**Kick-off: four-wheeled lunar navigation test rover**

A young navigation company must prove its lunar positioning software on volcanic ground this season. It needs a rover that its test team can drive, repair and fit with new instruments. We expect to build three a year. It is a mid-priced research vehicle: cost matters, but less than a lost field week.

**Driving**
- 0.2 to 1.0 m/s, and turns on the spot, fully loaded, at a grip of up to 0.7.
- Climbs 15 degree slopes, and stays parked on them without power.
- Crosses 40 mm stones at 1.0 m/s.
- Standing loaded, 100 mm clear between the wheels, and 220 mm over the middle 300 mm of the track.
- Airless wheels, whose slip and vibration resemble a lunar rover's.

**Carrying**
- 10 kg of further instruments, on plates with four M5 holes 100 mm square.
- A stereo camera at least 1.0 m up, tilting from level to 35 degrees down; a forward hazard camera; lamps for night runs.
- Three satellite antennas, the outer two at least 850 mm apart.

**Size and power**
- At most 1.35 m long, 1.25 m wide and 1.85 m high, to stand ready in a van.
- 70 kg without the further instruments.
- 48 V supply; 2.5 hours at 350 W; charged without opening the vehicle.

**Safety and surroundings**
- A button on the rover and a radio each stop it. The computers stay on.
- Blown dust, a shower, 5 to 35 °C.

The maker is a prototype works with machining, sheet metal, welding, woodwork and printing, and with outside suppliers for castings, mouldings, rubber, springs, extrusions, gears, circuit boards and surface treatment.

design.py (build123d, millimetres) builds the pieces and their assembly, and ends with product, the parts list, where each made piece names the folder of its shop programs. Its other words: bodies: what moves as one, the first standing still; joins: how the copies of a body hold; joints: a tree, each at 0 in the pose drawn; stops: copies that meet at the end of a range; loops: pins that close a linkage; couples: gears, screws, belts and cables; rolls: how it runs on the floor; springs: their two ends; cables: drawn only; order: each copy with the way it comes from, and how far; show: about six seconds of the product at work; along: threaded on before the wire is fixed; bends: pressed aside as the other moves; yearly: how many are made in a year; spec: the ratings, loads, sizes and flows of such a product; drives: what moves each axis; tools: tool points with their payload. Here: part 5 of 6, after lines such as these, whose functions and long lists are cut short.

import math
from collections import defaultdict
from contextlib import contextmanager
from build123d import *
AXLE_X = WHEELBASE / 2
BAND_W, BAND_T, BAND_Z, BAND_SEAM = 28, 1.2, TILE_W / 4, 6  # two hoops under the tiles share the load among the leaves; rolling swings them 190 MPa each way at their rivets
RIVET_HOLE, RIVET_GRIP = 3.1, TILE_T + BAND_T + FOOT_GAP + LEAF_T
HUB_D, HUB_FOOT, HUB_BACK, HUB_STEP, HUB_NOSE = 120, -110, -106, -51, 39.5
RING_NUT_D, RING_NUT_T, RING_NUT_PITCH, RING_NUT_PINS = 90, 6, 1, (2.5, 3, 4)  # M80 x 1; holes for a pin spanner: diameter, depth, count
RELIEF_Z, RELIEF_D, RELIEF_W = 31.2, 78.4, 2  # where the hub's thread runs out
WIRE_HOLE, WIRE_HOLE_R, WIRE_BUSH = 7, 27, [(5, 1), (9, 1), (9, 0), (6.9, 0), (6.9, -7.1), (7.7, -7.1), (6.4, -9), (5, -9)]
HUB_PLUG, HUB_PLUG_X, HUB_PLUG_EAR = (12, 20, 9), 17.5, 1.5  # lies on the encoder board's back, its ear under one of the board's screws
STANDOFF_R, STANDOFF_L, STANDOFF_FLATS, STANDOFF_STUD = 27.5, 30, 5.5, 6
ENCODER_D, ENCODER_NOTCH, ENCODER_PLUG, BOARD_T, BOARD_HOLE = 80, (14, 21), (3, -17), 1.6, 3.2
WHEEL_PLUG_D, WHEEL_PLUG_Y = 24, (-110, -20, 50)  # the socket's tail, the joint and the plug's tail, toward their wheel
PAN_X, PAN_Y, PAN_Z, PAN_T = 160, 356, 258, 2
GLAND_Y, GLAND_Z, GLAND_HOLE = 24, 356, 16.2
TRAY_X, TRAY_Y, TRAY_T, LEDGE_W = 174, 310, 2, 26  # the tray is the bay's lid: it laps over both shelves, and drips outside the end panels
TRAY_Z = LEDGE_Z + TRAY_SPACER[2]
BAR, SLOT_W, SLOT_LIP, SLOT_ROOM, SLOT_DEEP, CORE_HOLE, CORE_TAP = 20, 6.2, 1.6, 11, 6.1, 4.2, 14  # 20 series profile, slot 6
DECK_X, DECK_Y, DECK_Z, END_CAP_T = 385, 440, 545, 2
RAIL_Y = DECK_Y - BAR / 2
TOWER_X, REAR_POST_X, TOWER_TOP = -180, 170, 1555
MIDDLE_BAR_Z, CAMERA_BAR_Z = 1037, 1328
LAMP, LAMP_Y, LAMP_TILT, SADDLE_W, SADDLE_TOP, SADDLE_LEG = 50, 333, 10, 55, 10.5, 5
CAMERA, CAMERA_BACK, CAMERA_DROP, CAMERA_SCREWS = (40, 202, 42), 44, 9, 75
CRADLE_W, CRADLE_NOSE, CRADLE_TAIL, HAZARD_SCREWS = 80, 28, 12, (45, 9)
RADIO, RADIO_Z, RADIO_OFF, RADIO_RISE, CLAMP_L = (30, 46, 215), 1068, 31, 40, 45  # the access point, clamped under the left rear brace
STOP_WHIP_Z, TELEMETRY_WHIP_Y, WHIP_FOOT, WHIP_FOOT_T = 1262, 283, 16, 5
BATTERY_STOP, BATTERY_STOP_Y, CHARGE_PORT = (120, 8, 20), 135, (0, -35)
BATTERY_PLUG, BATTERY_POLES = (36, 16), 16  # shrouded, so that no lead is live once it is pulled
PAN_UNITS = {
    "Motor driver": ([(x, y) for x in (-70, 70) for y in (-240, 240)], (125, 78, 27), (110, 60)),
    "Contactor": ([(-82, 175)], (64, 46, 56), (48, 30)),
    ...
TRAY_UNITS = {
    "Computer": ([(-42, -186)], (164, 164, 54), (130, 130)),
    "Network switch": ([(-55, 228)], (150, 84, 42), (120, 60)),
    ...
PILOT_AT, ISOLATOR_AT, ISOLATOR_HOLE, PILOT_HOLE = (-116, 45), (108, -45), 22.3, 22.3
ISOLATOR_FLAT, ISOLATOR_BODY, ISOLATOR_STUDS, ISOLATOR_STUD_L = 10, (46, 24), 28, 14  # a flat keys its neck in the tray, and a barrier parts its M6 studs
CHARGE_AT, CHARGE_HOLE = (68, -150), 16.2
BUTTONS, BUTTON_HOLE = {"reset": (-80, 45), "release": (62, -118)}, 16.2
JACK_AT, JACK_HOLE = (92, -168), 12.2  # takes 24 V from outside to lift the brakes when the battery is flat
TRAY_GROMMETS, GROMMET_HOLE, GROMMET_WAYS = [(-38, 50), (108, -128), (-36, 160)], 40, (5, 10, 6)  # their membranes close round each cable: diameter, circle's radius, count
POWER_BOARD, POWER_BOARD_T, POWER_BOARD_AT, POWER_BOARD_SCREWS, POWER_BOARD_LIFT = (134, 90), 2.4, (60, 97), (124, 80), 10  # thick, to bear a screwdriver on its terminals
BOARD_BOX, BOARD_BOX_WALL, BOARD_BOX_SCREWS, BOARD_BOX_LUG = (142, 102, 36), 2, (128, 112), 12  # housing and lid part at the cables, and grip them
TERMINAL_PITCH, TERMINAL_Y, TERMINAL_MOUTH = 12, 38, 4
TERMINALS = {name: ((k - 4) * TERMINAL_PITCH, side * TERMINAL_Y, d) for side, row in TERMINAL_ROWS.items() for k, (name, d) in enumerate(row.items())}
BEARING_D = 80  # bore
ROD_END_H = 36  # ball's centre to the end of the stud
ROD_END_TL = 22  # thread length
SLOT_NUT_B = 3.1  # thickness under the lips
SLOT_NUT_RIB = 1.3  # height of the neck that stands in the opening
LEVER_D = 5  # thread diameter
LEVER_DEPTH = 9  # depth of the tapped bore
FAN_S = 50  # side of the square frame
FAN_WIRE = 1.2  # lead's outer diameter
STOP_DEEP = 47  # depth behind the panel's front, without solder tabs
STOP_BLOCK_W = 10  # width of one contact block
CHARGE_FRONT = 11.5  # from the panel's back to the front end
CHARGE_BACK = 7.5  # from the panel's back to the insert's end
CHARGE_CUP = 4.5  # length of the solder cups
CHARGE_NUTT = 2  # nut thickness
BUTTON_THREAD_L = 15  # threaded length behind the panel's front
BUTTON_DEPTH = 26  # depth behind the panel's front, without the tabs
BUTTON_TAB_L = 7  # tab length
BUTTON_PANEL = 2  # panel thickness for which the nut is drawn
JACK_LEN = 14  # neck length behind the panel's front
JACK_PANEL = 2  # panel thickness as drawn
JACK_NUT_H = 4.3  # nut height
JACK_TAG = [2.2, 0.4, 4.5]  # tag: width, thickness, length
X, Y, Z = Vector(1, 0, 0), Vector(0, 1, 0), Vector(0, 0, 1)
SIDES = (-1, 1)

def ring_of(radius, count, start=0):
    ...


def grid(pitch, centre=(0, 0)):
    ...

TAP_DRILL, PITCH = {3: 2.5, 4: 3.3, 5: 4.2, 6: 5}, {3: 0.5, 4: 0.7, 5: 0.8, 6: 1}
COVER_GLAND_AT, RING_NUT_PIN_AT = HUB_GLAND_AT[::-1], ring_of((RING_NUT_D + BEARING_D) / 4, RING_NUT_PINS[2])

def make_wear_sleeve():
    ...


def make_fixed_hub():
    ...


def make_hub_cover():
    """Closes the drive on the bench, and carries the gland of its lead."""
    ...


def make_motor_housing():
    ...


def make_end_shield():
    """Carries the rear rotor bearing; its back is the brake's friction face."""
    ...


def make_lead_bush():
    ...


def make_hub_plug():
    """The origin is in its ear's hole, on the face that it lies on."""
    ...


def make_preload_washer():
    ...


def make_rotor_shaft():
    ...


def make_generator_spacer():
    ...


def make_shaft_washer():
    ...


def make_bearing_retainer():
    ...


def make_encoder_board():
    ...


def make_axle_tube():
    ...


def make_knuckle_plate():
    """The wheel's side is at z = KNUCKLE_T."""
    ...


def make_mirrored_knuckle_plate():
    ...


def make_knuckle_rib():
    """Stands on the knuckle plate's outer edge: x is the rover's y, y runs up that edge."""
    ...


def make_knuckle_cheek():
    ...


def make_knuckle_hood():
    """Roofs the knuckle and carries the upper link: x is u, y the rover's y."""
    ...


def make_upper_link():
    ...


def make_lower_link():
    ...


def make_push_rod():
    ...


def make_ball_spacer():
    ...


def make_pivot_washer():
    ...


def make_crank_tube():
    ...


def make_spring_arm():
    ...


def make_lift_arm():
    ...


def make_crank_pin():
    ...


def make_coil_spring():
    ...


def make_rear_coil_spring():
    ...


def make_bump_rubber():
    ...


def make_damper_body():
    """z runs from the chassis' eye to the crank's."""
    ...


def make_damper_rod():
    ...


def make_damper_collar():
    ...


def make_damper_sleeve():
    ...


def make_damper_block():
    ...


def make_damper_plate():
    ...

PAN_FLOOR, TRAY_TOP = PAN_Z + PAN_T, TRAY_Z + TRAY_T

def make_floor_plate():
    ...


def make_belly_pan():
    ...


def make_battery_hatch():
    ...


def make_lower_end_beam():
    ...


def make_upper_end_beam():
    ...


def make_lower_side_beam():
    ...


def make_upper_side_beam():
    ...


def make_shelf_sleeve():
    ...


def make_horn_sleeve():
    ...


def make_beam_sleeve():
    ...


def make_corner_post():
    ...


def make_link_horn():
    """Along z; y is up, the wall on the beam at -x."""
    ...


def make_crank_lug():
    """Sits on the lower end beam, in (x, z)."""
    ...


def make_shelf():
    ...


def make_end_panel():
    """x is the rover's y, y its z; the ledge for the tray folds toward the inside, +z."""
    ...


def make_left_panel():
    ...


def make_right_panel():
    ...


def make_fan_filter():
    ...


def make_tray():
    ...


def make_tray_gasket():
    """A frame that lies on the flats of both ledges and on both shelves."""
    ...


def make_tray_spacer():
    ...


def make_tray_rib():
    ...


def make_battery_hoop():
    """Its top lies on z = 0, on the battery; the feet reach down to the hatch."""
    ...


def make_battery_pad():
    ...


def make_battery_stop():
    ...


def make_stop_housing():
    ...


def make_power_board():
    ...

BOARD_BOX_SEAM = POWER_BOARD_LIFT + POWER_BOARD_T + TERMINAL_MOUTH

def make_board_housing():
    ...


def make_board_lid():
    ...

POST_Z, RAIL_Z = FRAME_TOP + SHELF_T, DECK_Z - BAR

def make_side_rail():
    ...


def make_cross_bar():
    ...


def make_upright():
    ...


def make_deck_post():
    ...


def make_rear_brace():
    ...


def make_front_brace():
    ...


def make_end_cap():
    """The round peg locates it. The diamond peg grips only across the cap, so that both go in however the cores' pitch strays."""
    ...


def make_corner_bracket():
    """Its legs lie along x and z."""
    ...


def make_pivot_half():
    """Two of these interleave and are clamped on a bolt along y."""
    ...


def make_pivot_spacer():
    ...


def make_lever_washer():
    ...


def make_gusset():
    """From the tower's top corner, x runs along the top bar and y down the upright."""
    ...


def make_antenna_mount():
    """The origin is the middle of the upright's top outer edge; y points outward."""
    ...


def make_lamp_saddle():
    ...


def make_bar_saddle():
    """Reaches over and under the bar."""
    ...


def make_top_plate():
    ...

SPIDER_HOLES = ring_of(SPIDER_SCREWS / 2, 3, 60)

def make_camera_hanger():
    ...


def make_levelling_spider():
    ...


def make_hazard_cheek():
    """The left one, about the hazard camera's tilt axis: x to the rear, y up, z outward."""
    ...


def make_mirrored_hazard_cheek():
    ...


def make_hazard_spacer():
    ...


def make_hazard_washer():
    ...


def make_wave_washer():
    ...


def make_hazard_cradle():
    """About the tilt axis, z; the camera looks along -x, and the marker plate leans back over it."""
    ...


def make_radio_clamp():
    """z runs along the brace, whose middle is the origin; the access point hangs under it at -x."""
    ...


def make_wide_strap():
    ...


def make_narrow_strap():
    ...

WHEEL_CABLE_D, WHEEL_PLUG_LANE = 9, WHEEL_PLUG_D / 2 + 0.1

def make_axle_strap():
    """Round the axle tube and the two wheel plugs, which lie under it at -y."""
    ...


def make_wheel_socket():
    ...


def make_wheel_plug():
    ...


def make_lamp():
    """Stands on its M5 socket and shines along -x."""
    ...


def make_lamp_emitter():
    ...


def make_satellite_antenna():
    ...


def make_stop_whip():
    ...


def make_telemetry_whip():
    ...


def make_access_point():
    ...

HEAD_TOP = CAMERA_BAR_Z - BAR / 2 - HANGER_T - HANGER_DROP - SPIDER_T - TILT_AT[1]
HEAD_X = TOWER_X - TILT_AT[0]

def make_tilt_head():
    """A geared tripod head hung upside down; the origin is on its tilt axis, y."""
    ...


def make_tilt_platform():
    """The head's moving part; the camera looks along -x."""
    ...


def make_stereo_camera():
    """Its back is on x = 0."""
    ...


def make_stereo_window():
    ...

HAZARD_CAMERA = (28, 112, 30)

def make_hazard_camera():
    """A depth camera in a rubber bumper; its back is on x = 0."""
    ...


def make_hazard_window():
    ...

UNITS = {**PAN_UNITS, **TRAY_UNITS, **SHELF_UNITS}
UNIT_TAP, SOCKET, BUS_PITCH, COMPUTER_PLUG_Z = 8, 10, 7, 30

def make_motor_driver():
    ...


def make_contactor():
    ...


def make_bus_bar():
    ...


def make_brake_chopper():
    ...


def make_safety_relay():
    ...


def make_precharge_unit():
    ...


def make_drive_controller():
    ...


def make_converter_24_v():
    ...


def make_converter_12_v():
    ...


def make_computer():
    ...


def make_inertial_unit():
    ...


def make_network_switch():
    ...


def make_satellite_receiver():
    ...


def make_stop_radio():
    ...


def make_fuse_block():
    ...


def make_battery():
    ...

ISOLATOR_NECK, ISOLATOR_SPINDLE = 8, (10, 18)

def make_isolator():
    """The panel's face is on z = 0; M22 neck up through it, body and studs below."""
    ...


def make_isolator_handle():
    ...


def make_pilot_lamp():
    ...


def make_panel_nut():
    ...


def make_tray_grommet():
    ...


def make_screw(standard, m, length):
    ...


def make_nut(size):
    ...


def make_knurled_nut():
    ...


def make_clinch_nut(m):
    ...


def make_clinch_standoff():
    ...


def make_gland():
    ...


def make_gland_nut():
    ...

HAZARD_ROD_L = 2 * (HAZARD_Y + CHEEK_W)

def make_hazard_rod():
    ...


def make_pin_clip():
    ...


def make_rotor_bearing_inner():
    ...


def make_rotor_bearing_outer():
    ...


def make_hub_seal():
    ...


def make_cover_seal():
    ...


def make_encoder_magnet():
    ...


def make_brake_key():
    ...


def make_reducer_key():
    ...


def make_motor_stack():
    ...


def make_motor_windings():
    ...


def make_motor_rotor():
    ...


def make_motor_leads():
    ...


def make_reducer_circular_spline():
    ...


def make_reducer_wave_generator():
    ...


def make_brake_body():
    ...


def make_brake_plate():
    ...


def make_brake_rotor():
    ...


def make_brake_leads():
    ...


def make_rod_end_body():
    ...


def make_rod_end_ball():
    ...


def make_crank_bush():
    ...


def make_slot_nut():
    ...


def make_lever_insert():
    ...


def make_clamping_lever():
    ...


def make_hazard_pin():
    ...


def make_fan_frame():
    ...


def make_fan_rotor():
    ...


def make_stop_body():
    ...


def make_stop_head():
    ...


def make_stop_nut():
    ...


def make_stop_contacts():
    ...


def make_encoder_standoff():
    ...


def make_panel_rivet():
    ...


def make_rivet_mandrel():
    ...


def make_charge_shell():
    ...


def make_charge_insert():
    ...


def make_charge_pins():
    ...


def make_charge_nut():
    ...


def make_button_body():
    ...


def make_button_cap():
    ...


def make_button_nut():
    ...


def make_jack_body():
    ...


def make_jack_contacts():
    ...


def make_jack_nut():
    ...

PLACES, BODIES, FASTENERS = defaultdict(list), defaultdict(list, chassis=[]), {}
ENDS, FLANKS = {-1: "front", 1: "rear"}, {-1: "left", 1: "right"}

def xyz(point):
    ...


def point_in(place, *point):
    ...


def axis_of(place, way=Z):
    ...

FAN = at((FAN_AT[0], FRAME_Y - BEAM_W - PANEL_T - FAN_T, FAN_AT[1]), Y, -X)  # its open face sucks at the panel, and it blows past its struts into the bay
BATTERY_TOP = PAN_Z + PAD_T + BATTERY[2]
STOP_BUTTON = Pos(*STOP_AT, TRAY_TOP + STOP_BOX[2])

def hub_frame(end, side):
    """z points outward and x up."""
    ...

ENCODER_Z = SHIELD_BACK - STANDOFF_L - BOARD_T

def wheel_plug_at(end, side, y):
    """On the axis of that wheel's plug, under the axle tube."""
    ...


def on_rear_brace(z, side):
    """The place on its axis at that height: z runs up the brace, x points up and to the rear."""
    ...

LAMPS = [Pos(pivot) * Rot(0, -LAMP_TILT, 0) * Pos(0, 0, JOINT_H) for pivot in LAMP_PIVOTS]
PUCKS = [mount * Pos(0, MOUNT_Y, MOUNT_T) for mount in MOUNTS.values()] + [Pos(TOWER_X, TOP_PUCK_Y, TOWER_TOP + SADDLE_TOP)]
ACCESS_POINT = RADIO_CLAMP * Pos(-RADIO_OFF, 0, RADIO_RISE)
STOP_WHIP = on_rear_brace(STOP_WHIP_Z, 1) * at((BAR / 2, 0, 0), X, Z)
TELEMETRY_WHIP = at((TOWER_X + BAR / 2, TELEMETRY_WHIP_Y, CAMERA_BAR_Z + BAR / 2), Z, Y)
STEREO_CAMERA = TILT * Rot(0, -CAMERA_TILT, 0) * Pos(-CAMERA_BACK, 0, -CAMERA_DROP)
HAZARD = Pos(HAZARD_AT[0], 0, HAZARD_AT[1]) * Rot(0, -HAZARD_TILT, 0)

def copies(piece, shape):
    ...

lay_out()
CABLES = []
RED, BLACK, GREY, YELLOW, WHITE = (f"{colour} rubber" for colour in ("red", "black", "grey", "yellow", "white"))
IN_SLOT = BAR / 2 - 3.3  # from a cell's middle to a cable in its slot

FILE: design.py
def cable(d, finish, *corners, sweep=8):
    """Runs through corners, each a point or (body, point), rounded to so many diameters where there is room."""
    bodies, points = zip(*[(c[0], Vector(c[1])) if isinstance(tuple(c)[0], str) else ("chassis", Vector(c)) for c in corners])
    runs = [end - start for start, end in zip(points, points[1:])]
    ways = [run.normalized() for run in runs]
    bends = [0, *(math.tan(math.radians(a.get_angle(b)) / 2) for a, b in zip(ways, ways[1:])), 0]
    through = [(bodies[0], points[0], ways[0])]
    for k in range(1, len(runs)):
        cut = bends[k] * min(sweep * d, *(runs[i].length / max(bends[i] + bends[i + 1], 0.01) for i in (k - 1, k)))
        through += [(bodies[k], points[k] - ways[k - 1] * cut, ways[k - 1]), (bodies[k], points[k] + ways[k] * cut, ways[k])]
    through.append((bodies[-1], points[-1], ways[-1]))
    kept = [now for now, before in zip(through, [None, *through]) if not before or (now[1] - before[1]).length > 0.5]
    CABLES.append({"d": d, "finish": finish, "through": [[body, xyz(point), xyz(way)] for body, point, way in kept]})


def socket(unit, x, y=0, copy=0):
    places, size, _ = UNITS[unit]
    return Vector(places[copy][0] + x, places[copy][1] + y, (PAN_FLOOR if unit in PAN_UNITS else TRAY_TOP if unit in TRAY_UNITS else POST_Z) + size[2] + SOCKET)


def bus_way(pole, k):
    """One of the eight ways of the bus bar's plus (1) or minus (-1)."""
    return socket("Bus bar", (k - 3.5) * BUS_PITCH, pole * 10)


def driver_way(copy, y):
    """In the socket toward the middle of the rover; y counts away from the battery."""
    place = PAN_UNITS["Motor driver"][0][copy]
    return socket("Motor driver", -math.copysign(52, place[0]), y * math.copysign(1, place[1]), copy)


def grommet_way(grommet, k):
    return Vector(TRAY_GROMMETS[grommet]) + Vector(ring_of(*GROMMET_WAYS[1:])[k])


def at_level(point, z):
    return Vector(*tuple(point)[:2], z)


def terminal(name):
    """A corner in front of that block, the housing's wall, and the block's mouth."""
    x, y, _ = TERMINALS[name]
    return [Vector(POWER_BOARD_AT) + Vector(x, math.copysign(off, y), TRAY_TOP + BOARD_BOX_SEAM) for off in (BOARD_BOX[1] / 2 + 16, BOARD_BOX[1] / 2, TERMINAL_Y + 5)]


def computer_plug(k, reach=16):
    """A corner so far in front of that plug, and the plug."""
    (x, y), size = UNITS["Computer"][0][0], UNITS["Computer"][1]
    plug = Vector(x - size[0] / 2 - 8, y + 24 * k - 60, TRAY_TOP + COMPUTER_PLUG_Z)
    return [plug - X * reach, plug]


def lead(d, finish, start, end, *legs):
    """Goes straight up or down to each leg's level and there over its points. Start and end are points, or the corners that lead to them."""
    corners, end = (start[::-1] if isinstance(start, list) else [start]), (end if isinstance(end, list) else [end])
    for level, *over in [*legs[:-1], (*legs[-1], end[0])]:
        corners += [at_level(point, level) for point in (corners[-1], *over)]
    corners += end
    cable(d, finish, *[now for now, before in zip(corners, [None, *corners]) if before is None or now != before], sweep=4)


def wire_wheel(end, side):
    """The hybrid cable comes from the far side to its socket under the axle tube; the wheel's own lead goes on from the plug."""
    axle, hub = f"{ENDS[end]} axle", hub_frame(end, side)
    driver = socket("Motor driver", end * 52, copy=(end + 1) + (1 - side) // 2)
    tail, plug = (wheel_plug_at(end, side, y) for y in WHEEL_PLUG_Y[::2])
    gland, inside = -side * GLAND_Y, point_in(hub, *COVER_GLAND_AT, HUB_FOOT)
    loop = [(end * 285, -side * 90, tail.Z - 45), (end * 370, -side * 170, tail.Z - 14), tail - Y * side * 50, tail]
    cable(WHEEL_CABLE_D, GREY, driver, at_level(driver, GLAND_Z), (end * 132, gland, GLAND_Z), (end * PAN_X, gland, GLAND_Z), (end * 245, gland, GLAND_Z), *[(axle, point) for point in loop], sweep=5)
    cable(WHEEL_CABLE_D, GREY, *[(axle, point) for point in (plug, plug + Y * side * 30, (end * AXLE_X, side * 190, plug.Z - 65), (end * AXLE_X, side * 200, inside.Z), inside)], sweep=5)
    x, y, z, (entry, _) = HUB_PLUG_X, HUB_PLUG[1] / 2, ENCODER_Z - HUB_PLUG[2] / 2, COVER_GLAND_AT
    for d, finish, points in (
        (4.5, BLACK, [(entry - 0.5, 0.3, HUB_FOOT), (entry - 0.5, 0.3, z + 1), (-3, 34, z), (x + 3, 34, z), (x + 3, y, z)]),  # phases, Hall sensors and brake
        (4.5, BLACK, [(x, -y, z), (x, -34, z), (-WIRE_HOLE_R, -34, z), (-WIRE_HOLE_R, 0, z), (-WIRE_HOLE_R, 0, -45), (-25.5, 0, -23.5)]),
        (1.8, RED, [(x + 4, -y, z), (x + 4, -38, z), (-31, -38, z), (-31, 0, z), (-31, 0, -72), (-31, 30, -72), (-14, 47, -72), (0, 47, -72), (0, 37.75, -72)]),
        (2.5, GREY, [(entry + 1.7, -2.6, HUB_FOOT), (entry + 1.7, -2.6, z + 1.5), (ENCODER_PLUG[0], -2.6, z + 1.5), (*ENCODER_PLUG, z + 1.5)]),
    ):
        cable(d, finish, *[(axle, point_in(hub, point)) for point in points], sweep=13.5 / d)


def wire_power():
    """The battery's three leads are long enough to be unplugged under the pan; the others keep out of its way."""
    plus, minus = (Vector(pole * BATTERY_POLES / 2, 0, BATTERY_TOP + SOCKET) for pole in (1, -1))
    lugs = TRAY_Z - ISOLATOR_BODY[1] - ISOLATOR_STUD_L + 4
    live, switched = (Vector(ISOLATOR_AT[0] + way * ISOLATOR_STUDS / 2, ISOLATOR_AT[1], lugs) for way in SIDES)
    lead(6, RED, plus, [live - X * 23, live - X * 3], (lugs, (-60, -5), (-55, -60)))
    lead(6, BLACK, minus, bus_way(-1, 5), (400,))
    lead(5, RED, Vector(*CHARGE_PORT, plus.Z), Vector(*CHARGE_AT, TRAY_Z - CHARGE_BACK - CHARGE_CUP), (408, (150, -115), (135, -135)))
    lead(6, RED, [switched + Y * 40, switched + Y * 3], socket("Contactor", -18, -2), (366, (130, 180)))
    lead(6, RED, socket("Contactor", 18), bus_way(1, 2), (344,))
    lead(5, RED, socket("Contactor", -18, 4), socket("Precharge unit", -34, 6), (356, (-80, 185)))
    lead(5, RED, socket("Precharge unit", -34, -6), bus_way(1, 1), (322,))
    for pole, finish, y, chopper, drivers in (
        (1, RED, -24, (340, (-125, 188), (-130, -235)), [(3, 330, (120, 155), (125, -140)), (4, 312), (7, 312, (120, 150), (120, -145)), (6, 312)]),
        (-1, BLACK, -12, (322, (-120, 150), (-130, -245)), [(4, 442, (-60, 55)), (6, 314), (7, 442, (-55, 55)), (3, 320)]),
    ):
        lead(4, finish, bus_way(pole, 0), socket("Brake chopper", -75, 5 * pole), chopper)
        for copy, (way, *leg) in enumerate(drivers):
            lead(5, finish, bus_way(pole, way), driver_way(copy, y), leg)
    lead(5, RED, [switched - Y * 30, switched - Y * 3], socket("Fuse block", 18, 20), (lugs, grommet_way(1, 0)), (519,))
    lead(3, RED, socket("Converter 24 V", 45, 8), socket("Fuse block", 0, 20), (388, grommet_way(1, 4)), (527, (110, -165)))
    lead(3, RED, socket("Converter 12 V", -45, 8), socket("Fuse block", -18, 20), (422, grommet_way(1, 3)), (513,))
    lead(3, BLACK, bus_way(-1, 2), socket("Converter 24 V", 45, -8), (378, (-120, 115), (-90, -135)))
    lead(3, BLACK, bus_way(-1, 1), socket("Converter 12 V", -45, -8), (418, (-25, 145)))
    lead(5, RED, socket("Converter 24 V", -43), terminal("supply"), (422, grommet_way(0, 5)), (515,))
    lead(5, BLACK, socket("Converter 12 V", 43, 8), computer_plug(2), (432, grommet_way(1, 2)), (534, (110, -185)))
    lead(2.5, RED, socket("Converter 12 V", 43, -8), point_in(FAN, 0, -FAN_S / 2, FAN_WIRE / 2), (322, (125, -155), (130, 265)))


def wire_controls():
    lead(4, BLACK, socket("Drive controller", -42, -8), terminal("controller"), (438, grommet_way(0, 0)), (509,))
    lead(3, BLACK, socket("Drive controller", -42, 8), terminal("outputs"), (426, grommet_way(0, 2)), (515,))
    lead(3, BLACK, socket("Drive controller", -42, 13), terminal("lighting"), (446, grommet_way(0, 1)), (521,))
    lead(5, YELLOW, socket("Drive controller", 40, -8), socket("Network switch", 10, -26), (432, grommet_way(0, 4)), (535,))
    lead(4, BLACK, driver_way(3, 24), terminal("brakes"), (416, grommet_way(2, 1)), (515,))
    for start, end, *over in (  # CAN, brake supply, ready contacts and safe torque off, from driver to driver
        (socket("Drive controller", 40, 8), driver_way(3, 0)), (driver_way(3, 12), driver_way(1, 0)), (driver_way(1, 12), driver_way(0, 0), (-120, 200), (-120, -145)), (driver_way(0, 12), driver_way(2, 12)),
    ):
        lead(5, GREY, start, end, (312, *over))
    safety = [socket("Safety relay", x, -10) for x in range(-35, 26, 10)]
    reset, release = (Vector(*point, TRAY_TOP - BUTTON_DEPTH - BUTTON_TAB_L) for point in BUTTONS.values())
    contacts = STOP_BUTTON.position + Vector(STOP_BLOCK_W / 2, 0, -STOP_DEEP)
    under = at_level(contacts, TRAY_TOP + 8)
    lead(4, BLACK, safety[0], [under + X * 28, under, contacts], (420, grommet_way(0, 3)), (499, (-65, 25)))
    lead(4, BLACK, safety[1], socket("Stop radio", 30, 8), (400, grommet_way(2, 3)), (517,))
    lead(3, BLACK, safety[2], reset, (394,))
    lead(3, GREY, safety[3], driver_way(1, 24), (324,))
    lead(3, BLACK, safety[4], socket("Contactor", 5, 15), (336,))
    lead(3, BLACK, socket("Precharge unit", 34, -6), socket("Contactor", -5, 15), (350,))  # its coil
    for start, block, grommet, way, below, above in (
        (safety[5], "safety supply", 2, 0, 434, (502,)),
        (safety[6], "safety contacts", 2, 2, 416, (502, (-30, 175))),
        (Vector(*PILOT_AT, TRAY_TOP - 26), "pilot", 2, 4, 414, (511,)),
        (socket("Precharge unit", 34, 6), "precharge", 2, 5, 400, (507,)),
        (release, "release", 1, 1, 408, (502, (70, -45))),
        (Vector(*JACK_AT, TRAY_TOP - JACK_LEN - JACK_TAG[2]), "outside", 1, 5, 422, (521, (145, -45))),
    ):
        lead(3, BLACK, start, terminal(block), (below, grommet_way(grommet, way)), above)


def wire_tray():
    """The payload's place stays clear."""
    lead(3, BLACK, socket("Stop radio", 30, -8), terminal("radio"), (515, (-15, 145)))
    lead(4, BLACK, socket("Network switch", 50, -26), terminal("switch"), (531,))
    lead(4, BLACK, socket("Satellite receiver", 20, -34), terminal("receiver"), (519,))
    lead(5, YELLOW, socket("Satellite receiver", -20, -34), socket("Network switch", 30, -26), (537,))
    lead(5, YELLOW, socket("Network switch", -10, -26), computer_plug(4), (528, (-135, 50)))
    lead(3, BLACK, socket("Inertial unit", 0, -12), computer_plug(0), (512, (-148, -330)))


def down_brace(side, top, x, y):
    """Into a slot of the rear brace at that height, down it, and out again above the foot; (x, y) points to the slot."""
    return [point_in(on_rear_brace(z, side), x * off, y * off, 0) for z, off in ((top, 22), (top - 22, IN_SLOT), (598, IN_SLOT), (582, 20))]


def wire_tower():
    rear, rail, upper, lower = DECK_X - BAR / 2 - IN_SLOT, RAIL_Y - IN_SLOT, RAIL_Z + BAR / 2, RAIL_Z - BAR / 2
    coax = [socket("Satellite receiver", x, 34) for x in (-24, 0, 24)]
    left, right, middle = (point_in(puck, 0, -28, 8) for puck in PUCKS)
    cable(3, BLACK, right, right - Y * 22, (-120, 430, 1580), (-96, 420, 1450), (-120, 400, 1370), *down_brace(1, 1330, 0, -1), (330, 396, 545), (290, 404, upper), (270, rail, upper), (110, rail, upper),
          (90, 380, upper), at_level(coax[0], 530), coax[0])
    cable(3, BLACK, left, left + Y * 22, (-140, -400, 1570), (-136, -396, 1420), (-100, -RAIL_Y, 1370), *down_brace(-1, 1325, 1, 0), (384, -400, 580), (345, -370, 556), (348, -350, upper), (rear, -325, upper), (rear, 230, upper),
          (340, 256, upper), at_level(coax[2], 524), coax[2])
    cable(3, BLACK, middle, middle - Y * 20, (-170, -100, 1575), (-170, -130, TOWER_TOP - 3.3), (-170, -370, TOWER_TOP - 3.3), (-170, -392, 1570), (-146, -410, 1570), (-132, -450, 1440), (-125, -458, 1360), *down_brace(-1, 1330, 0, -1),
          (340, -446, 566), (322, -400, 556), (340, -360, lower + 6), (350, -345, lower), (rear, -320, lower), (rear, 260, lower), (340, 286, lower), (130, 286, 530), at_level(coax[1], 530), coax[1])
    for k, (whip, way) in enumerate((
        (point_in(STOP_WHIP, -WHIP_FOOT - 7, 0, 2), down_brace(1, 1228, 1, 0)[1:] + [(384, 404, 578), (340, 380, 556), (300, 400, lower)]),
        (point_in(TELEMETRY_WHIP, 0, -7, 2), [(-140, 290, 1340), (-140, 380, 1316), (-150, RAIL_Y, 1300), *down_brace(1, 1280, -1, 0)[1:], (316, 402, 558), (296, 390, lower + 4)]),
    )):
        radio, z = socket("Stop radio", -30, 12 - 24 * k), lower + 3.2 * k - 1.6
        cable(3, BLACK, whip, *way, (276, 404, z), (256, rail, z), (-100, rail, z), (-126, 390, z), (-140 - 6 * k, 300, 524), (-140 - 6 * k, 170, 524), at_level(radio, 524), radio)
    ports = [socket("Network switch", x, -26) for x in (-50, -30)]
    plug, slot = point_in(STEREO_CAMERA, -CAMERA[0] / 2, 0, -CAMERA[2] / 2 - 16), TOWER_X + BAR / 2
    cable(5, WHITE, ("camera", plug), ("camera", plug + axis_of(STEREO_CAMERA, -Z) * 50), (-150, 0, 1090), (-135, 10, MIDDLE_BAR_Z), (slot + IN_SLOT, 44, MIDDLE_BAR_Z), (slot + IN_SLOT, 180, MIDDLE_BAR_Z), (-140, 220, MIDDLE_BAR_Z),
          (-145, 330, 1010), (slot, 395, 990), (slot, rail, 950), (slot, rail, 590), (slot, 385, 556), at_level(ports[0], 545), ports[0])
    cable(5, BLACK, point_in(ACCESS_POINT, 0, 0, -RADIO[2] / 2), point_in(ACCESS_POINT, 0, 0, -RADIO[2] / 2 - 25), *down_brace(-1, 915, -1, 0)[1:], (310, -400, 556), (250, -400, upper), (225, -rail, upper),
          (130, -rail, upper), (104, -370, upper), (156, -290, 552), (156, 202, 552), at_level(ports[1], 552), ports[1])


def wire_front():
    front, upper = BAR / 2 - DECK_X + IN_SLOT, RAIL_Z + BAR / 2
    backs = [(point_in(lamp, LAMP / 2, 0, LAMP / 2), point_in(lamp, LAMP / 2 + 45, 0, LAMP / 2)) for lamp in LAMPS]
    for side, back in zip(SIDES, backs):
        block, level = terminal(f"{FLANKS[side]} lamp"), 536 - 4 * side
        cable(5, BLACK, *back, (-300, side * 320, 560), (-335, side * 290, upper), (front, side * 250, upper), (front, side * 70, upper), (-330, side * 24 + 6, upper), (-200, block[0].Y, level), at_level(block[0], level), *block)
    slot, outer, block = TOWER_X + BAR / 2, -RAIL_Y - IN_SLOT, terminal("top lamp")
    cable(5, BLACK, *backs[2], (-120, 20, 1530), (-150, -20, 1505), (slot, -60, 1512), (slot, -100, TOWER_TOP - BAR + 3.3), (slot, -395, TOWER_TOP - BAR + 3.3), (-180, -400, 1420), (-210, -410, 1380), (-210, -452, 1340), (-190, -452, 1300),
          (-190, outer, 1260), (-190, outer, 610), (-190, -460, 585), (-240, -455, 585), (-245, -400, 570), (-156, -330, 548), (-156, block[0].Y, 548), at_level(block[0], 548), *block)
    plug = point_in(HAZARD, -CRADLE_NOSE - HAZARD_CAMERA[0] / 2, 0, -HAZARD_CAMERA[2] / 2)
    cable(4, BLACK, plug, plug + axis_of(HAZARD, -Z) * 20, (-420, 50, 440), (-350, 40, 440), (-330, 10, 492), *computer_plug(5, 70))


for end in SIDES:
    for side in SIDES:
        wire_wheel(end, side)
wire_power()
wire_controls()
wire_tray()
wire_tower()
wire_front()


AL, AL_SHEET, AL_PROFILE, STEEL = "aluminium 6061-T6", "aluminium 5052-H32", "aluminium 6063-T6", "mild steel S235"
MADE = [  # material, finish, pieces
    ("stainless steel 304", "bright stainless steel", ["Crank pin", "Shelf sleeve", "Beam sleeve"]),
    ("stainless steel 303", "bright stainless steel", ["Rotor shaft", "Generator spacer"]),
    ("stainless spring steel 301", "bright stainless steel", ["Tread tile", "Splice tile"]),  # too limp to tumble: their edges are brushed by hand
    ("stainless spring steel 301", "#4b3d2e steel", ["Spring leaf", "Tread band", "Band splice"]),  # deburred; after forming they go out to be stress-relieved, which browns them
    (AL, "aluminium", ["Inner flange", "Drum", "Hub cap", "Bearing spacer", "Inner spacer", "Fixed hub", "Hub cover", "Motor housing", "Axle tube", "Knuckle plate", "Mirrored knuckle plate", "Knuckle rib", "Knuckle cheek", "Knuckle hood",
                       "Upper link", "Lower link", "Push rod", "Damper block", "Damper plate", "Crank lug", "Horn sleeve", "Shelf", "Battery stop", "Tray rib"]),
    ("steel C45", "steel", ["End shield", "Output washer", "Ring nut"]),
    ("steel C45", "zinc steel", ["Ball spacer"]),
    (STEEL, "zinc steel", ["Bearing retainer", "Shaft washer"]),
    (STEEL, "black paint", ["Crank tube", "Spring arm", "Lift arm"]),
    ("spring steel", "#2a211c paint", ["Coil spring", "Rear coil spring"]),
    (AL_SHEET, "aluminium", ["Floor plate", "Belly pan", "End panel", "Left panel", "Right panel", "Tray", "Battery hatch", "Battery hoop"]),
    (AL_SHEET, "#1e1e20 anodised aluminium", ["Gusset", "Camera hanger", "Levelling spider"]),
    (AL_PROFILE, "aluminium", ["Lower end beam", "Upper end beam", "Lower side beam", "Upper side beam", "Corner post", "Link horn",
                               "Side rail", "Cross bar", "Upright", "Deck post", "Rear brace", "Front brace"]),
    ("ASA", "black plastic", ["Antenna mount", "Top plate", "Hazard cheek", "Mirrored hazard cheek", "Hazard spacer", "Stop housing", "Board housing", "Board lid"]),
    ("ASA", "#6b7177 plastic", ["Lamp saddle", "Bar saddle", "Hazard cradle", "Radio clamp"]),
    ("foam", "black foam", ["Battery pad", "Tray gasket"]),
    ("FR4", "green", ["Encoder board", "Power board"]),
]
STANDARD = {  # the rotor bearings are of the sealed, greased kind
    "Tread rivet": f"RIVET 3x{RIVET_GRIP:.1f}", "Splice rivet": f"RIVET 3x{RIVET_GRIP + BAND_T:.1f}", "Rotor bearing inner": "BEARING 6901", "Rotor bearing outer": "BEARING 6901", "Hub seal": "ORING 96x2",
    "Cover seal": "ORING 94x2", "Pin clip": "DIN6799 10", "Clinch nut": "CLINCH M4", "Hatch nut": "CLINCH M5", "Clinch standoff": "STANDOFF M3x12", "Cable gland": "GLAND M16", "Gland nut": "ISO4035 M16x1.5",
    "Knurled nut": "DIN466 M4", "Hazard rod": f"ROD M5x{HAZARD_ROD_L}", "Wave washer": "DIN137 M5", "Lever washer": "ISO7089 M5",
}


def thread(d, start, end, male=False, pitch=None):
    return {"male": male, "d": d, "pitch": pitch or PITCH[d], "from": xyz(start), "to": xyz(end)}


def unit_threads(piece):
    return [thread(4, (x, y, 0), (x, y, UNIT_TAP)) for x, y in grid(UNITS[piece][2])]


UNITS_SOLD = {  # as sold: {piece: (material, finish, grams, threads)}
    "frameless torque motor 60 x 14, bore 33, 0.7 N m, Hall sensors": {
        "Motor stack": ("laminated silicon steel", "steel", 95), "Motor windings": ("copper, potted", "copper", 70),
        "Motor rotor": ("steel ring with neodymium magnets", "nickel", 69), "Motor leads": ("copper wire in ptfe, glass-epoxy board", "green", 2.4)},
    "strain wave reducer, cup component set 20, 50 to 1, 25 N m": {
        "Circular spline": ("cast iron", "grey steel", 130), "Flexspline": ("alloy steel", "bright steel", 56), "Wave generator": ("bearing steel", "bright steel", 84)},
    "spring-applied brake 0.5 N m, 24 V, bore 6, 46 x 25": {
        "Brake body": (STEEL, "zinc steel", 148), "Brake plate": (STEEL, "nitrided grey steel", 29),
        "Brake rotor": ("steel hub, aluminium disc with linings", "black linings", 13), "Brake leads": ("copper wire in silicone", "red silicone", 0.2)},
    "thin section bearing 80 x 100 x 10, radial, 15 kN": {
        "Wheel bearing outer": ("bearing steel", "ground steel", 69.8), "Wheel bearing inner": ("bearing steel", "ground steel", 62.5), "Wheel bearing balls": ("steel balls in a brass cage", "brass", 19.3)},
    "rotary shaft seal 90 x 110 x 12, type AS with dust lip, nbr": {"Lip seal": ("rubber NBR", "black rubber", 82.9)},
    "wear sleeve for a 90 mm shaft seal, 89.5 x 90 x 16, hard stainless steel, plunge-ground": {"Wear sleeve": ("stainless steel 420", "ground steel", 9)},
    "large washer ISO7093 M6, 18 x 1.6, zinc steel": {"Pivot washer": ("zinc steel", "zinc steel", 2.8)},
    "parallel key DIN6885 A 3 x 3 x 10, steel C45": {"Reducer key": ("steel C45", "steel", 0.7)},
    "parallel key DIN6885 A 2 x 2 x 8, steel C45": {"Brake key": ("steel C45", "steel", 0.2)},
    "male-female hexagon standoff M3 x 30 + 6, 5.5 across flats, brass": {
        "Encoder standoff": ("brass", "brass", 6.7, [thread(3, (0, 0, -0.75), (0, 0, -STANDOFF_STUD), True), thread(3, (0, 0, STANDOFF_L), (0, 0, STANDOFF_L - STANDOFF_STUD))])},
    "rod end M6, male, right-hand, bore 6, 6 kN": {
        "Rod end body": ("zinc steel", "zinc steel", 13.6, [thread(6, (0, 0, -ROD_END_H), (0, 0, ROD_END_TL - ROD_END_H), True)]), "Rod end ball": ("bearing steel", "chrome", 5.4)},
    "flanged plain bush 5 x 7 x 5, flange 11, plastic": {"Leaf bush": ("filled pa6 with solid lubricant", "dark grey plastic", 0.22)},
    "flanged plain bush 12 x 14 x 12, flange 20, plastic": {"Crank bush": ("acetal (POM)", "dark grey plastic", 0.9)},
    "oil damper for a coil-over spring, 176 mm between eyes, 40 mm stroke, with bump rubber": {
        "Damper body": ("aluminium", "aluminium", 120), "Damper rod": ("steel", "chrome", 75), "Damper collar": ("aluminium", "aluminium", 13), "Bump rubber": ("rubber", "black rubber", 4)},
    "damper mounting sleeve 12 x 8 x 20, steel": {"Damper sleeve": ("steel", "steel", 10)},
    "blind rivet 4 x 8, dome, aluminium, grip 3 to 5": {"Panel rivet": ("aluminium AlMg3.5", "aluminium", 0.33), "Rivet mandrel": ("mild steel", "zinc steel", 0.37)},
    "membrane grommet for a 40 mm hole in 2 mm sheet, six ways for cables of 3 to 5 mm": {"Tray grommet": ("rubber", "black rubber", 7)},
    "dust filter pad for a 50 mm fan, open-cell foam, 45 ppi": {"Fan filter": ("foam", "black foam", 0.3)},
    "aluminium round spacer M4 x 2, plain, outside 8": {"Tray spacer": ("aluminium", "aluminium", 0.2)},
    "snap-in cable bush for a 7 mm hole, bore 5, nylon": {"Lead bush": ("PA6", "white plastic", 0.3)},
    "keyed plug with its socket and a fixing ear, 3 poles of 20 A and 8 of 2 A": {"Hub plug": ("PA6", "black plastic", 6)},
    "keyed in-line hybrid connector, IP67, 3 poles of 20 A and 13 of 2 A": {"Wheel socket": ("aluminium and PA6", "black plastic", 48), "Wheel plug": ("aluminium and PA6", "nickel", 38)},
    "encoder magnet 4 x 3, neodymium N42, magnetised across its diameter": {"Encoder magnet": ("neodymium", "nickel", 0.3)},
    "wave spring washer for bearing 6901, 23.6 x 19.8 x 0.3, 30 N": {"Preload washer": ("spring steel", "bright steel", 0.3)},
    "diamond-coated friction shim 32 x 16 x 0.2 for a size 20 flexspline": {"Friction shim": ("steel", "nickel", 0.8)},
    "hammer nut for profile 20, slot 6, M5, steel": {"Hammer nut": ("zinc steel", "zinc steel", 1, [thread(5, (0, 0, SLOT_NUT_RIB), (0, 0, -SLOT_NUT_B))])},
    "corner bracket 28 x 28 for profile 20, die-cast": {"Corner bracket": ("aluminium A380", "aluminium", 14)},
    "pivot joint half for profile 20, die-cast": {"Pivot half": ("aluminium A380", "aluminium", 9)},
    "aluminium round spacer M5 x 10, plain, outside 10": {"Pivot spacer": ("aluminium", "aluminium", 1.52)},
    "tapped clamping lever M5, lever 45 mm, zinc": {
        "Lever insert": ("mild steel", "blackened steel", 5.6, [thread(LEVER_D, (0, 0, 0), (0, 0, LEVER_DEPTH))]), "Clamping lever": ("zinc die casting", "black powder coat", 20)},
    "slotted spring pin ISO 13337 3 x 16, light duty, 3.5 kN": {"Hazard pin": ("spring steel", "blackened steel", 0.3)},
    "large washer ISO7093 M5, 15 x 1, zinc steel": {"Hazard washer": ("zinc steel", "zinc steel", 1.2)},
    "end cap for profile 20 x 40": {"End cap": ("PA6", "black plastic", 2)},
    "hook-and-loop cable strap 16 x 200": {"Wide strap": ("nylon webbing", "black fabric", 2)},
    "hook-and-loop cable strap 16 x 150": {"Narrow strap": ("nylon webbing", "black fabric", 1.5)},
    "hook-and-loop cable strap 11 x 350": {"Axle strap": ("nylon webbing", "black fabric", 3)},
    "LED work lamp 24 V 10 W, 50 mm cube, M5 socket": {"Lamp": ("aluminium", "#3a3038 anodised aluminium", 190, [thread(5, (0, 0, 0), (0, 0, 8))]), "Lamp emitter": ("silicone", "yellow plastic", 2)},
    "multi-band GNSS antenna, active, screw mount": {"Satellite antenna": ("PC", "black plastic", 110)},
    "whip antenna 868 MHz with swivel and foot": {"Stop whip": ("TPE", "black plastic", 25)},
    "whip antenna 2.4 GHz with swivel and foot": {"Telemetry whip": ("TPE", "black plastic", 25)},
    "outdoor Wi-Fi access point, 24 V passive PoE, 8.5 W": {"Access point": ("ASA", "white plastic", 160)},
    "geared tripod head with self-locking worms, 40 degrees of tilt": {
        "Tilt head": ("aluminium", "black paint", 420, [thread(4, (HEAD_X + x, y, HEAD_TOP), (HEAD_X + x, y, HEAD_TOP - 9)) for x, y in SPIDER_HOLES]), "Tilt platform": ("aluminium", "black paint", 130)},
    "stereo camera, 150 mm baseline, PoE, 7.5 W": {
        "Stereo camera": ("aluminium", "aluminium", 560, [thread(4, (0, side * CAMERA_SCREWS / 2, 0), (-8, side * CAMERA_SCREWS / 2, 0)) for side in SIDES]), "Stereo window": ("glass", "#2a1a14 plastic", 30)},
    "depth camera in a bumper, USB 3, 3.5 W": {
        "Hazard camera": ("aluminium", "#d8281e plastic", 120, [thread(3, (0, side * HAZARD_SCREWS[0] / 2, HAZARD_SCREWS[1]), (-6, side * HAZARD_SCREWS[0] / 2, HAZARD_SCREWS[1])) for side in SIDES]),
        "Hazard window": ("glass", "black plastic", 3)},
    "lithium-ion battery pack 48 V 20 Ah with BMS protection, thermistor, 40 A fuse, touch-safe 50 A plug and a blocked 5 A charge port": {"Battery": ("lithium cells in an ABS case", "#1f3f7a plastic", 6500)},
    "brushless servo driver 48 V, 10 A rated, 20 A peak, CAN, RS-422 encoder input, safe torque off, ready contact": {"Motor driver": ("aluminium", "#1e1e20 anodised aluminium", 330, unit_threads("Motor driver"))},
    "DC contactor 48 V 100 A with mirror contact, coil 24 V 4 W": {"Contactor": ("PA6-GF30", "black plastic", 350, unit_threads("Contactor"))},
    "covered bus bar, two poles of 8 ways, 60 V 80 A": {"Bus bar": ("PA6-GF30", "black plastic", 90, unit_threads("Bus bar"))},
    "precharge controller 48 V, 22 ohm, enable input 24 V 1 W, contactor coil output at 90% bus voltage, 2 s time-out, thermal cut-out and 3 A fuse": {"Precharge unit": ("aluminium", "aluminium", 110, unit_threads("Precharge unit"))},
    "brake chopper for a 48 V bus, clamps at 56 V, with 4.7 ohm resistor, takes 300 W for two minutes": {"Brake chopper": ("aluminium", "aluminium", 420, unit_threads("Brake chopper"))},
    "safety relay, two channels, monitored reset and feedback loop, 24 V 2 W": {"Safety relay": ("PA6", "yellow plastic", 150, unit_threads("Safety relay"))},
    "drive controller, CAN, Ethernet and three outputs with watchdog, 24 V 3 W": {"Drive controller": ("aluminium", "aluminium", 180, unit_threads("Drive controller"))},
    "DC-DC converter 48 V to 24 V, 150 W": {"Converter 24 V": ("aluminium", "aluminium", 300, unit_threads("Converter 24 V"))},
    "DC-DC converter 48 V to 12 V, 120 W": {"Converter 12 V": ("aluminium", "aluminium", 300, unit_threads("Converter 12 V"))},
    "fanless navigation computer 12 V 60 W": {"Computer": ("aluminium", "#7f8790 paint", 1900, unit_threads("Computer"))},
    "inertial measurement unit, USB, 1.5 W": {"Inertial unit": ("aluminium", "#1e1e20 anodised aluminium", 75, unit_threads("Inertial unit"))},
    "Ethernet switch, 6 ports with PoE, 24 V 25 W": {"Network switch": ("steel", "black paint", 520, unit_threads("Network switch"))},
    "GNSS receiver for three antennas, 24 V 5 W": {"Satellite receiver": ("aluminium", "white paint", 300, unit_threads("Satellite receiver"))},
    "radio stop and telemetry receiver with two relay contacts that open when the signal is lost, 24 V 2 W, in a set with its 868 MHz hand transmitter": {"Stop radio": ("ABS", "black plastic", 140, unit_threads("Stop radio"))},
    "blade fuse block 58 V with two 5 A fuses": {"Fuse block": ("PA6-GF30", "black plastic", 70, unit_threads("Fuse block"))},
    "GX aviation connector, 16 mm panel socket, 2 pins, 125 V, 7 A": {
        "Charge shell": ("zinc alloy, nickel plated", "nickel", 9.6, [thread(16, (0, 0, 0), (0, 0, CHARGE_FRONT), True, 1)]), "Charge insert": ("phenolic", "black plastic", 1.2),
        "Charge pins": ("brass, silver plated", "brass", 0.91), "Charge nut": ("brass, nickel plated", "nickel", 1.4, [thread(16, (0, 0, TRAY_T), (0, 0, TRAY_T + CHARGE_NUTT), pitch=1)])},
    "battery isolator switch 48 V 100 A, keyed M22 neck, M6 studs": {
        "Isolator": ("PA6-GF30", "black plastic", 110, [thread(22, (0, 0, -TRAY_T), (0, 0, ISOLATOR_NECK), True, 1.5)]), "Isolator nut": ("PA6", "black plastic", 3, [thread(22, (0, 0, 0), (0, 0, 5), pitch=1.5)]),
        "Isolator handle": ("PA6", "black plastic", 9)},
    "panel push button 16 mm, momentary, flush, 3 A": {
        "Button body": ("stainless steel 304", "stainless steel", 13.7, [thread(16, (0, 0, 0), (0, 0, -BUTTON_THREAD_L), True, 1)]), "Button cap": ("stainless steel 304", "stainless steel", 2.3),
        "Button nut": ("nickel brass", "nickel", 2.4, [thread(16, (0, 0, -BUTTON_PANEL), (0, 0, -BUTTON_PANEL - 3), pitch=1)])},
    "DC barrel socket, panel 5.5 x 2.5, M12, 24 V 5 A": {
        "Jack body": ("pa6, glass-filled", "black plastic", 2.01, [thread(12, (0, 0, -JACK_LEN), (0, 0, 0), True, 1)]), "Jack contacts": ("brass, nickel-plated", "nickel", 0.55),
        "Jack nut": ("brass, nickel-plated", "nickel", 2.07, [thread(12, (0, 0, -JACK_PANEL - JACK_NUT_H), (0, 0, -JACK_PANEL), pitch=1)])},
    "LED pilot lamp 24 V 0.5 W, green, M22 neck": {
        "Pilot lamp": ("PC", "#18a558 plastic", 25, [thread(22, (0, 0, 0), (0, 0, -26), True, 1.5)]), "Pilot lamp nut": ("PA6", "black plastic", 3, [thread(22, (0, 0, 0), (0, 0, 5), pitch=1.5)])},
    "emergency stop button 22 mm, 30 mm head, twist release, 2 NC": {
        "Stop body": ("pa6", "black plastic", 14, [thread(22, (0, 0, -13), (0, 0, -0.5), True, 1.5)]), "Stop head": ("pa6", "red plastic", 9),
        "Stop nut": ("pa6", "grey plastic", 4, [thread(22, (0, 0, -8), (0, 0, -2), pitch=1.5)]), "Stop contacts": ("pa6", "grey plastic", 28)},
    "axial fan 50 x 50 x 15, 12 V, 21 m3/h": {"Fan frame": ("pbt, glass-filled", "black plastic", 18.6), "Fan rotor": ("pbt, glass-filled, on a steel ring magnet", "dark grey plastic", 12.8)},
}
PIECES = {piece: {"folder": piece.lower().replace(" ", "_"), "material": material, "finish": finish} for material, finish, pieces in MADE for piece in pieces}
PIECES |= {piece: {"bought": code} for piece, code in STANDARD.items()}
PIECES |= {piece: {"bought": code, "finish": "zinc steel"} for piece, code in FASTENERS.items()}  # screws in metal without a lock nut get thread locker
PIECES |= {piece: {"bought": sold, **dict(zip(("material", "finish", "grams", "threads"), words))} for sold, parts in UNITS_SOLD.items() for piece, words in parts.items()}
PIECES["Fixed hub"]["threads"] = [thread(BEARING_D, (0, 0, RELIEF_Z + RELIEF_W), (0, 0, HUB_NOSE), True, RING_NUT_PITCH)]
PIECES["Ring nut"]["threads"] = [thread(BEARING_D, (0, 0, 0), (0, 0, RING_NUT_T), pitch=RING_NUT_PITCH)]
PIECES["Preload washer"]["flexible"] = PIECES["Hazard pin"]["flexible"] = True
PIECES["Panel rivet"]["set"] = True

if __name__ == "__main__":
    assembly = Compound(children=[
        *copies("Floor plate", make_floor_plate()),  # Floor plate
        *copies("Belly pan", make_belly_pan()),  # Belly pan
        *copies("Hatch nut", make_clinch_nut(5)),  # Hatch nut
        *copies("Corner post", make_corner_post()),  # Corner post
        *copies("Lower end beam", make_lower_end_beam()),  # Lower end beam
        *copies("Lower side beam", make_lower_side_beam()),  # Lower side beam
        *copies("Upper end beam", make_upper_end_beam()),  # Upper end beam
        *copies("Upper side beam", make_upper_side_beam()),  # Upper side beam
        *copies("Link horn", make_link_horn()),  # Link horn
        *copies("Crank lug", make_crank_lug()),  # Crank lug
        *copies("Battery stop", make_battery_stop()),  # Battery stop
        *copies("End panel", make_end_panel()),  # End panel
        *copies("Clinch nut", make_clinch_nut(4)),  # Clinch nut

        *copies("Panel rivet", make_panel_rivet()),  # Panel rivet
        *copies("Rivet mandrel", make_rivet_mandrel()),  # Rivet mandrel
        *copies("Cable gland", make_gland()),  # Cable gland
        *copies("Gland nut", make_gland_nut()),  # Gland nut
        *copies("Left panel", make_left_panel()),  # Left panel
        *copies("Right panel", make_right_panel()),  # Right panel
        *copies("Fan frame", make_fan_frame()),  # Fan frame
        *copies("Fan rotor", make_fan_rotor()),  # Fan rotor
        *copies("Fan filter", make_fan_filter()),  # Fan filter
        *copies("Button screw M4x25", make_screw("ISO7380", 4, 25)),  # Button screw M4x25
        *copies("Lock nut M4", make_nut("ISO10511 M4")),  # Lock nut M4
        *copies("Crank tube", make_crank_tube()),  # Crank tube
        *copies("Lift arm", make_lift_arm()),  # Lift arm
        *copies("Spring arm", make_spring_arm()),  # Spring arm
        *copies("Crank bush", make_crank_bush()),  # Crank bush
        *copies("Crank pin", make_crank_pin()),  # Crank pin
        *copies("Pin clip", make_pin_clip()),  # Pin clip
        *copies("Beam sleeve", make_beam_sleeve()),  # Beam sleeve
        *copies("Damper block", make_damper_block()),  # Damper block
        *copies("Damper body", make_damper_body()),  # Damper body
        *copies("Damper rod", make_damper_rod()),  # Damper rod
        *copies("Coil spring", make_coil_spring()),  # Coil spring
        *copies("Rear coil spring", make_rear_coil_spring()),  # Rear coil spring
        *copies("Bump rubber", make_bump_rubber()),  # Bump rubber
        *copies("Damper collar", make_damper_collar()),  # Damper collar
        *copies("Damper sleeve", make_damper_sleeve()),  # Damper sleeve
        *copies("Lock nut M8", make_nut("ISO10511 M8")),  # Lock nut M8
        *copies("Cap screw M8x40", make_screw("ISO4762", 8, 40)),  # Cap screw M8x40
        *copies("Damper plate", make_damper_plate()),  # Damper plate
        *copies("Button screw M8x80", make_screw("ISO7380", 8, 80)),  # Button screw M8x80
        *copies("Lower link", make_lower_link()),  # Lower link
        *copies("Jam nut M6", make_nut("ISO4035 M6")),  # Jam nut M6
        *copies("Rod end body", make_rod_end_body()),  # Rod end body
        *copies("Rod end ball", make_rod_end_ball()),  # Rod end ball
        *copies("Ball spacer", make_ball_spacer()),  # Ball spacer
        *copies("Pivot washer", make_pivot_washer()),  # Pivot washer
        *copies("Cap screw M6x30", make_screw("ISO4762", 6, 30)),  # Cap screw M6x30
        *copies("Lock nut M6", make_nut("ISO10511 M6")),  # Lock nut M6
        *copies("Axle tube", make_axle_tube()),  # Axle tube
        *copies("Mirrored knuckle plate", make_mirrored_knuckle_plate()),  # Mirrored knuckle plate
        *copies("Knuckle cheek", make_knuckle_cheek()),  # Knuckle cheek
        *copies("Knuckle rib", make_knuckle_rib()),  # Knuckle rib
        *copies("Knuckle hood", make_knuckle_hood()),  # Knuckle hood
        *copies("Knuckle plate", make_knuckle_plate()),  # Knuckle plate
        *copies("Cap screw M6x35", make_screw("ISO4762", 6, 35)),  # Cap screw M6x35
        *copies("Upper link", make_upper_link()),  # Upper link
        *copies("Horn sleeve", make_horn_sleeve()),  # Horn sleeve
        *copies("Cap screw M6x65", make_screw("ISO4762", 6, 65)),  # Cap screw M6x65
        *copies("Push rod", make_push_rod()),  # Push rod
        *copies("Axle strap", make_axle_strap()),  # Axle strap
        *copies("Wheel socket", make_wheel_socket()),  # Wheel socket
        *copies("Wheel plug", make_wheel_plug()),  # Wheel plug
        *copies("Motor driver", make_motor_driver()),  # Motor driver
        *copies("Contactor", make_contactor()),  # Contactor
        *copies("Bus bar", make_bus_bar()),  # Bus bar
        *copies("Brake chopper", make_brake_chopper()),  # Brake chopper
        *copies("Safety relay", make_safety_relay()),  # Safety relay
        *copies("Precharge unit", make_precharge_unit()),  # Precharge unit
        *copies("Drive controller", make_drive_controller()),  # Drive controller
        *copies("Converter 24 V", make_converter_24_v()),  # Converter 24 V
        *copies("Converter 12 V", make_converter_12_v()),  # Converter 12 V
        *copies("Button screw M4x8", make_screw("ISO7380", 4, 8)),  # Button screw M4x8
        *copies("Battery pad", make_battery_pad()),  # Battery pad
        *copies("Battery hatch", make_battery_hatch()),  # Battery hatch
        *copies("Battery", make_battery()),  # Battery
        *copies("Battery hoop", make_battery_hoop()),  # Battery hoop
        *copies("Button screw M5x12", make_screw("ISO7380", 5, 12)),  # Button screw M5x12
        *copies("Lock nut M5", make_nut("ISO10511 M5")),  # Lock nut M5
        *copies("Tray", make_tray()),  # Tray
        *copies("Tray gasket", make_tray_gasket()),  # Tray gasket
        *copies("Tray spacer", make_tray_spacer()),  # Tray spacer
        *copies("Button screw M4x12", make_screw("ISO7380", 4, 12)),  # Button screw M4x12
        *copies("Tray rib", make_tray_rib()),  # Tray rib
        *copies("Clinch standoff", make_clinch_standoff()),  # Clinch standoff
        *copies("Tray grommet", make_tray_grommet()),  # Tray grommet
        *copies("Power board", make_power_board()),  # Power board
        *copies("Board housing", make_board_housing()),  # Board housing
        *copies("Board lid", make_board_lid()),  # Board lid
        *copies("Cap screw M3x6", make_screw("ISO4762", 3, 6)),  # Cap screw M3x6
        *copies("Isolator", make_isolator()),  # Isolator
        *copies("Isolator nut", make_panel_nut()),  # Isolator nut
        *copies("Isolator handle", make_isolator_handle()),  # Isolator handle
        *copies("Button body", make_button_body()),  # Button body
        *copies("Button cap", make_button_cap()),  # Button cap
        *copies("Button nut", make_button_nut()),  # Button nut
        *copies("Jack body", make_jack_body()),  # Jack body
        *copies("Jack contacts", make_jack_contacts()),  # Jack contacts
        *copies("Jack nut", make_jack_nut()),  # Jack nut
        *copies("Pilot lamp", make_pilot_lamp()),  # Pilot lamp
        *copies("Pilot lamp nut", make_panel_nut()),  # Pilot lamp nut
        *copies("Charge shell", make_charge_shell()),  # Charge shell
        *copies("Charge insert", make_charge_insert()),  # Charge insert
        *copies("Charge pins", make_charge_pins()),  # Charge pins
        *copies("Charge nut", make_charge_nut()),  # Charge nut
        *copies("Stop housing", make_stop_housing()),  # Stop housing
        *copies("Stop body", make_stop_body()),  # Stop body
        *copies("Stop head", make_stop_head()),  # Stop head
        *copies("Stop nut", make_stop_nut()),  # Stop nut
        *copies("Stop contacts", make_stop_contacts()),  # Stop contacts
        *copies("Tapping screw 3.9x13", make_screw("TAPPING", 3.9, 13)),  # Tapping screw 3.9x13
        *copies("Computer", make_computer()),  # Computer
        *copies("Inertial unit", make_inertial_unit()),  # Inertial unit
        *copies("Network switch", make_network_switch()),  # Network switch
        *copies("Satellite receiver", make_satellite_receiver()),  # Satellite receiver
        *copies("Fuse block", make_fuse_block()),  # Fuse block
        *copies("Stop radio", make_stop_radio()),  # Stop radio
        *copies("Shelf sleeve", make_shelf_sleeve()),  # Shelf sleeve
        *copies("Side rail", make_side_rail()),  # Side rail
        *copies("End cap", make_end_cap()),  # End cap
        *copies("Deck post", make_deck_post()),  # Deck post
        *copies("Corner bracket", make_corner_bracket()),  # Corner bracket
        *copies("Hammer nut", make_slot_nut()),  # Hammer nut
        *copies("Cap screw M5x10", make_screw("ISO4762", 5, 10)),  # Cap screw M5x10
        *copies("Cross bar", make_cross_bar()),  # Cross bar
        *copies("Shelf", make_shelf()),  # Shelf
        *copies("Cap screw M5x16", make_screw("ISO4762", 5, 16)),  # Cap screw M5x16
        *copies("Button screw M5x55", make_screw("ISO7380", 5, 55)),  # Button screw M5x55
        *copies("Upright", make_upright()),  # Upright
        *copies("Wide strap", make_wide_strap()),  # Wide strap
        *copies("Gusset", make_gusset()),  # Gusset
        *copies("Pivot half", make_pivot_half()),  # Pivot half
        *copies("Pivot spacer", make_pivot_spacer()),  # Pivot spacer
        *copies("Rear brace", make_rear_brace()),  # Rear brace
        *copies("Cap screw M5x30", make_screw("ISO4762", 5, 30)),  # Cap screw M5x30
        *copies("Front brace", make_front_brace()),  # Front brace
        *copies("Narrow strap", make_narrow_strap()),  # Narrow strap
        *copies("Camera hanger", make_camera_hanger()),  # Camera hanger
        *copies("Button screw M4x40", make_screw("ISO7380", 4, 40)),  # Button screw M4x40
        *copies("Nut M4", make_nut("ISO4032 M4")),  # Nut M4
        *copies("Tilt head", make_tilt_head()),  # Tilt head
        *copies("Tilt platform", make_tilt_platform()),  # Tilt platform
        *copies("Levelling spider", make_levelling_spider()),  # Levelling spider
        *copies("Cap screw M4x10", make_screw("ISO4762", 4, 10)),  # Cap screw M4x10
        *copies("Stereo camera", make_stereo_camera()),  # Stereo camera
        *copies("Stereo window", make_stereo_window()),  # Stereo window
        *copies("Cap screw M4x14", make_screw("ISO4762", 4, 14)),  # Cap screw M4x14
        *copies("Knurled nut", make_knurled_nut()),  # Knurled nut
        *copies("Hazard cheek", make_hazard_cheek()),  # Hazard cheek
        *copies("Mirrored hazard cheek", make_mirrored_hazard_cheek()),  # Mirrored hazard cheek
        *copies("Hazard pin", make_hazard_pin()),  # Hazard pin
        *copies("Hazard washer", make_hazard_washer()),  # Hazard washer
        *copies("Wave washer", make_wave_washer()),  # Wave washer
        *copies("Hazard spacer", make_hazard_spacer()),  # Hazard spacer
        *copies("Hazard cradle", make_hazard_cradle()),  # Hazard cradle
        *copies("Hazard camera", make_hazard_camera()),  # Hazard camera
        *copies("Hazard window", make_hazard_window()),  # Hazard window
        *copies("Cap screw M3x45", make_screw("ISO4762", 3, 45)),  # Cap screw M3x45
        *copies("Hazard rod", make_hazard_rod()),  # Hazard rod
        *copies("Lamp saddle", make_lamp_saddle()),  # Lamp saddle
        *copies("Bar saddle", make_bar_saddle()),  # Bar saddle
        *copies("Top plate", make_top_plate()),  # Top plate
        *copies("Cap screw M5x20", make_screw("ISO4762", 5, 20)),  # Cap screw M5x20
        *copies("Lamp", make_lamp()),  # Lamp
        *copies("Lamp emitter", make_lamp_emitter()),  # Lamp emitter
        *copies("Lever washer", make_lever_washer()),  # Lever washer
        *copies("Lever insert", make_lever_insert()),  # Lever insert
        *copies("Clamping lever", make_clamping_lever()),  # Clamping lever
        *copies("Cap screw M5x12", make_screw("ISO4762", 5, 12)),  # Cap screw M5x12
        *copies("Antenna mount", make_antenna_mount()),  # Antenna mount
        *copies("Satellite antenna", make_satellite_antenna()),  # Satellite antenna
        *copies("Tapping screw 3.5x13", make_screw("TAPPING", 3.5, 13)),  # Tapping screw 3.5x13
        *copies("Stop whip", make_stop_whip()),  # Stop whip
        *copies("Telemetry whip", make_telemetry_whip()),  # Telemetry whip
        *copies("Access point", make_access_point()),  # Access point
        *copies("Radio clamp", make_radio_clamp()),  # Radio clamp
        *copies("Cap screw M4x20", make_screw("ISO4762", 4, 20)),  # Cap screw M4x20
        *copies("Hub seal", make_hub_seal()),  # Hub seal
        *copies("Fixed hub", make_fixed_hub()),  # Fixed hub
        *copies("Wear sleeve", make_wear_sleeve()),  # Wear sleeve
        *copies("Motor housing", make_motor_housing()),  # Motor housing
        *copies("Motor stack", make_motor_stack()),  # Motor stack
        *copies("Motor windings", make_motor_windings()),  # Motor windings
        *copies("Motor leads", make_motor_leads()),  # Motor leads
        *copies("Rotor bearing outer", make_rotor_bearing_outer()),  # Rotor bearing outer
        *copies("Rotor bearing inner", make_rotor_bearing_inner()),  # Rotor bearing inner
        *copies("Bearing retainer", make_bearing_retainer()),  # Bearing retainer
        *copies("Cap screw M3x8", make_screw("ISO4762", 3, 8)),  # Cap screw M3x8
        *copies("Rotor shaft", make_rotor_shaft()),  # Rotor shaft
        *copies("Motor rotor", make_motor_rotor()),  # Motor rotor
        *copies("Encoder magnet", make_encoder_magnet()),  # Encoder magnet
        *copies("Brake key", make_brake_key()),  # Brake key
        *copies("Reducer key", make_reducer_key()),  # Reducer key
        *copies("End shield", make_end_shield()),  # End shield
        *copies("Preload washer", make_preload_washer()),  # Preload washer
        *copies("Lead bush", make_lead_bush()),  # Lead bush
        *copies("Cap screw M4x12", make_screw("ISO4762", 4, 12)),  # Cap screw M4x12
        *copies("Encoder standoff", make_encoder_standoff()),  # Encoder standoff
        *copies("Brake body", make_brake_body()),  # Brake body
        *copies("Brake plate", make_brake_plate()),  # Brake plate
        *copies("Brake leads", make_brake_leads()),  # Brake leads
        *copies("Brake rotor", make_brake_rotor()),  # Brake rotor
        *copies("Cap screw M3x30", make_screw("ISO4762", 3, 30)),  # Cap screw M3x30
        *copies("Hub plug", make_hub_plug()),  # Hub plug
        *copies("Encoder board", make_encoder_board()),  # Encoder board
        *copies("Hub cover", make_hub_cover()),  # Hub cover
        *copies("Cover seal", make_cover_seal()),  # Cover seal
        *copies("Countersunk screw M3x10", make_screw("ISO10642", 3, 10)),  # Countersunk screw M3x10
        *copies("Wave generator", make_reducer_wave_generator()),  # Wave generator
        *copies("Generator spacer", make_generator_spacer()),  # Generator spacer
        *copies("Shaft washer", make_shaft_washer()),  # Shaft washer
        *copies("Cap screw M3x10", make_screw("ISO4762", 3, 10)),  # Cap screw M3x10
        *copies("Cap screw M4x16", make_screw("ISO4762", 4, 16)),  # Cap screw M4x16
        *copies("Circular spline", make_reducer_circular_spline()),  # Circular spline
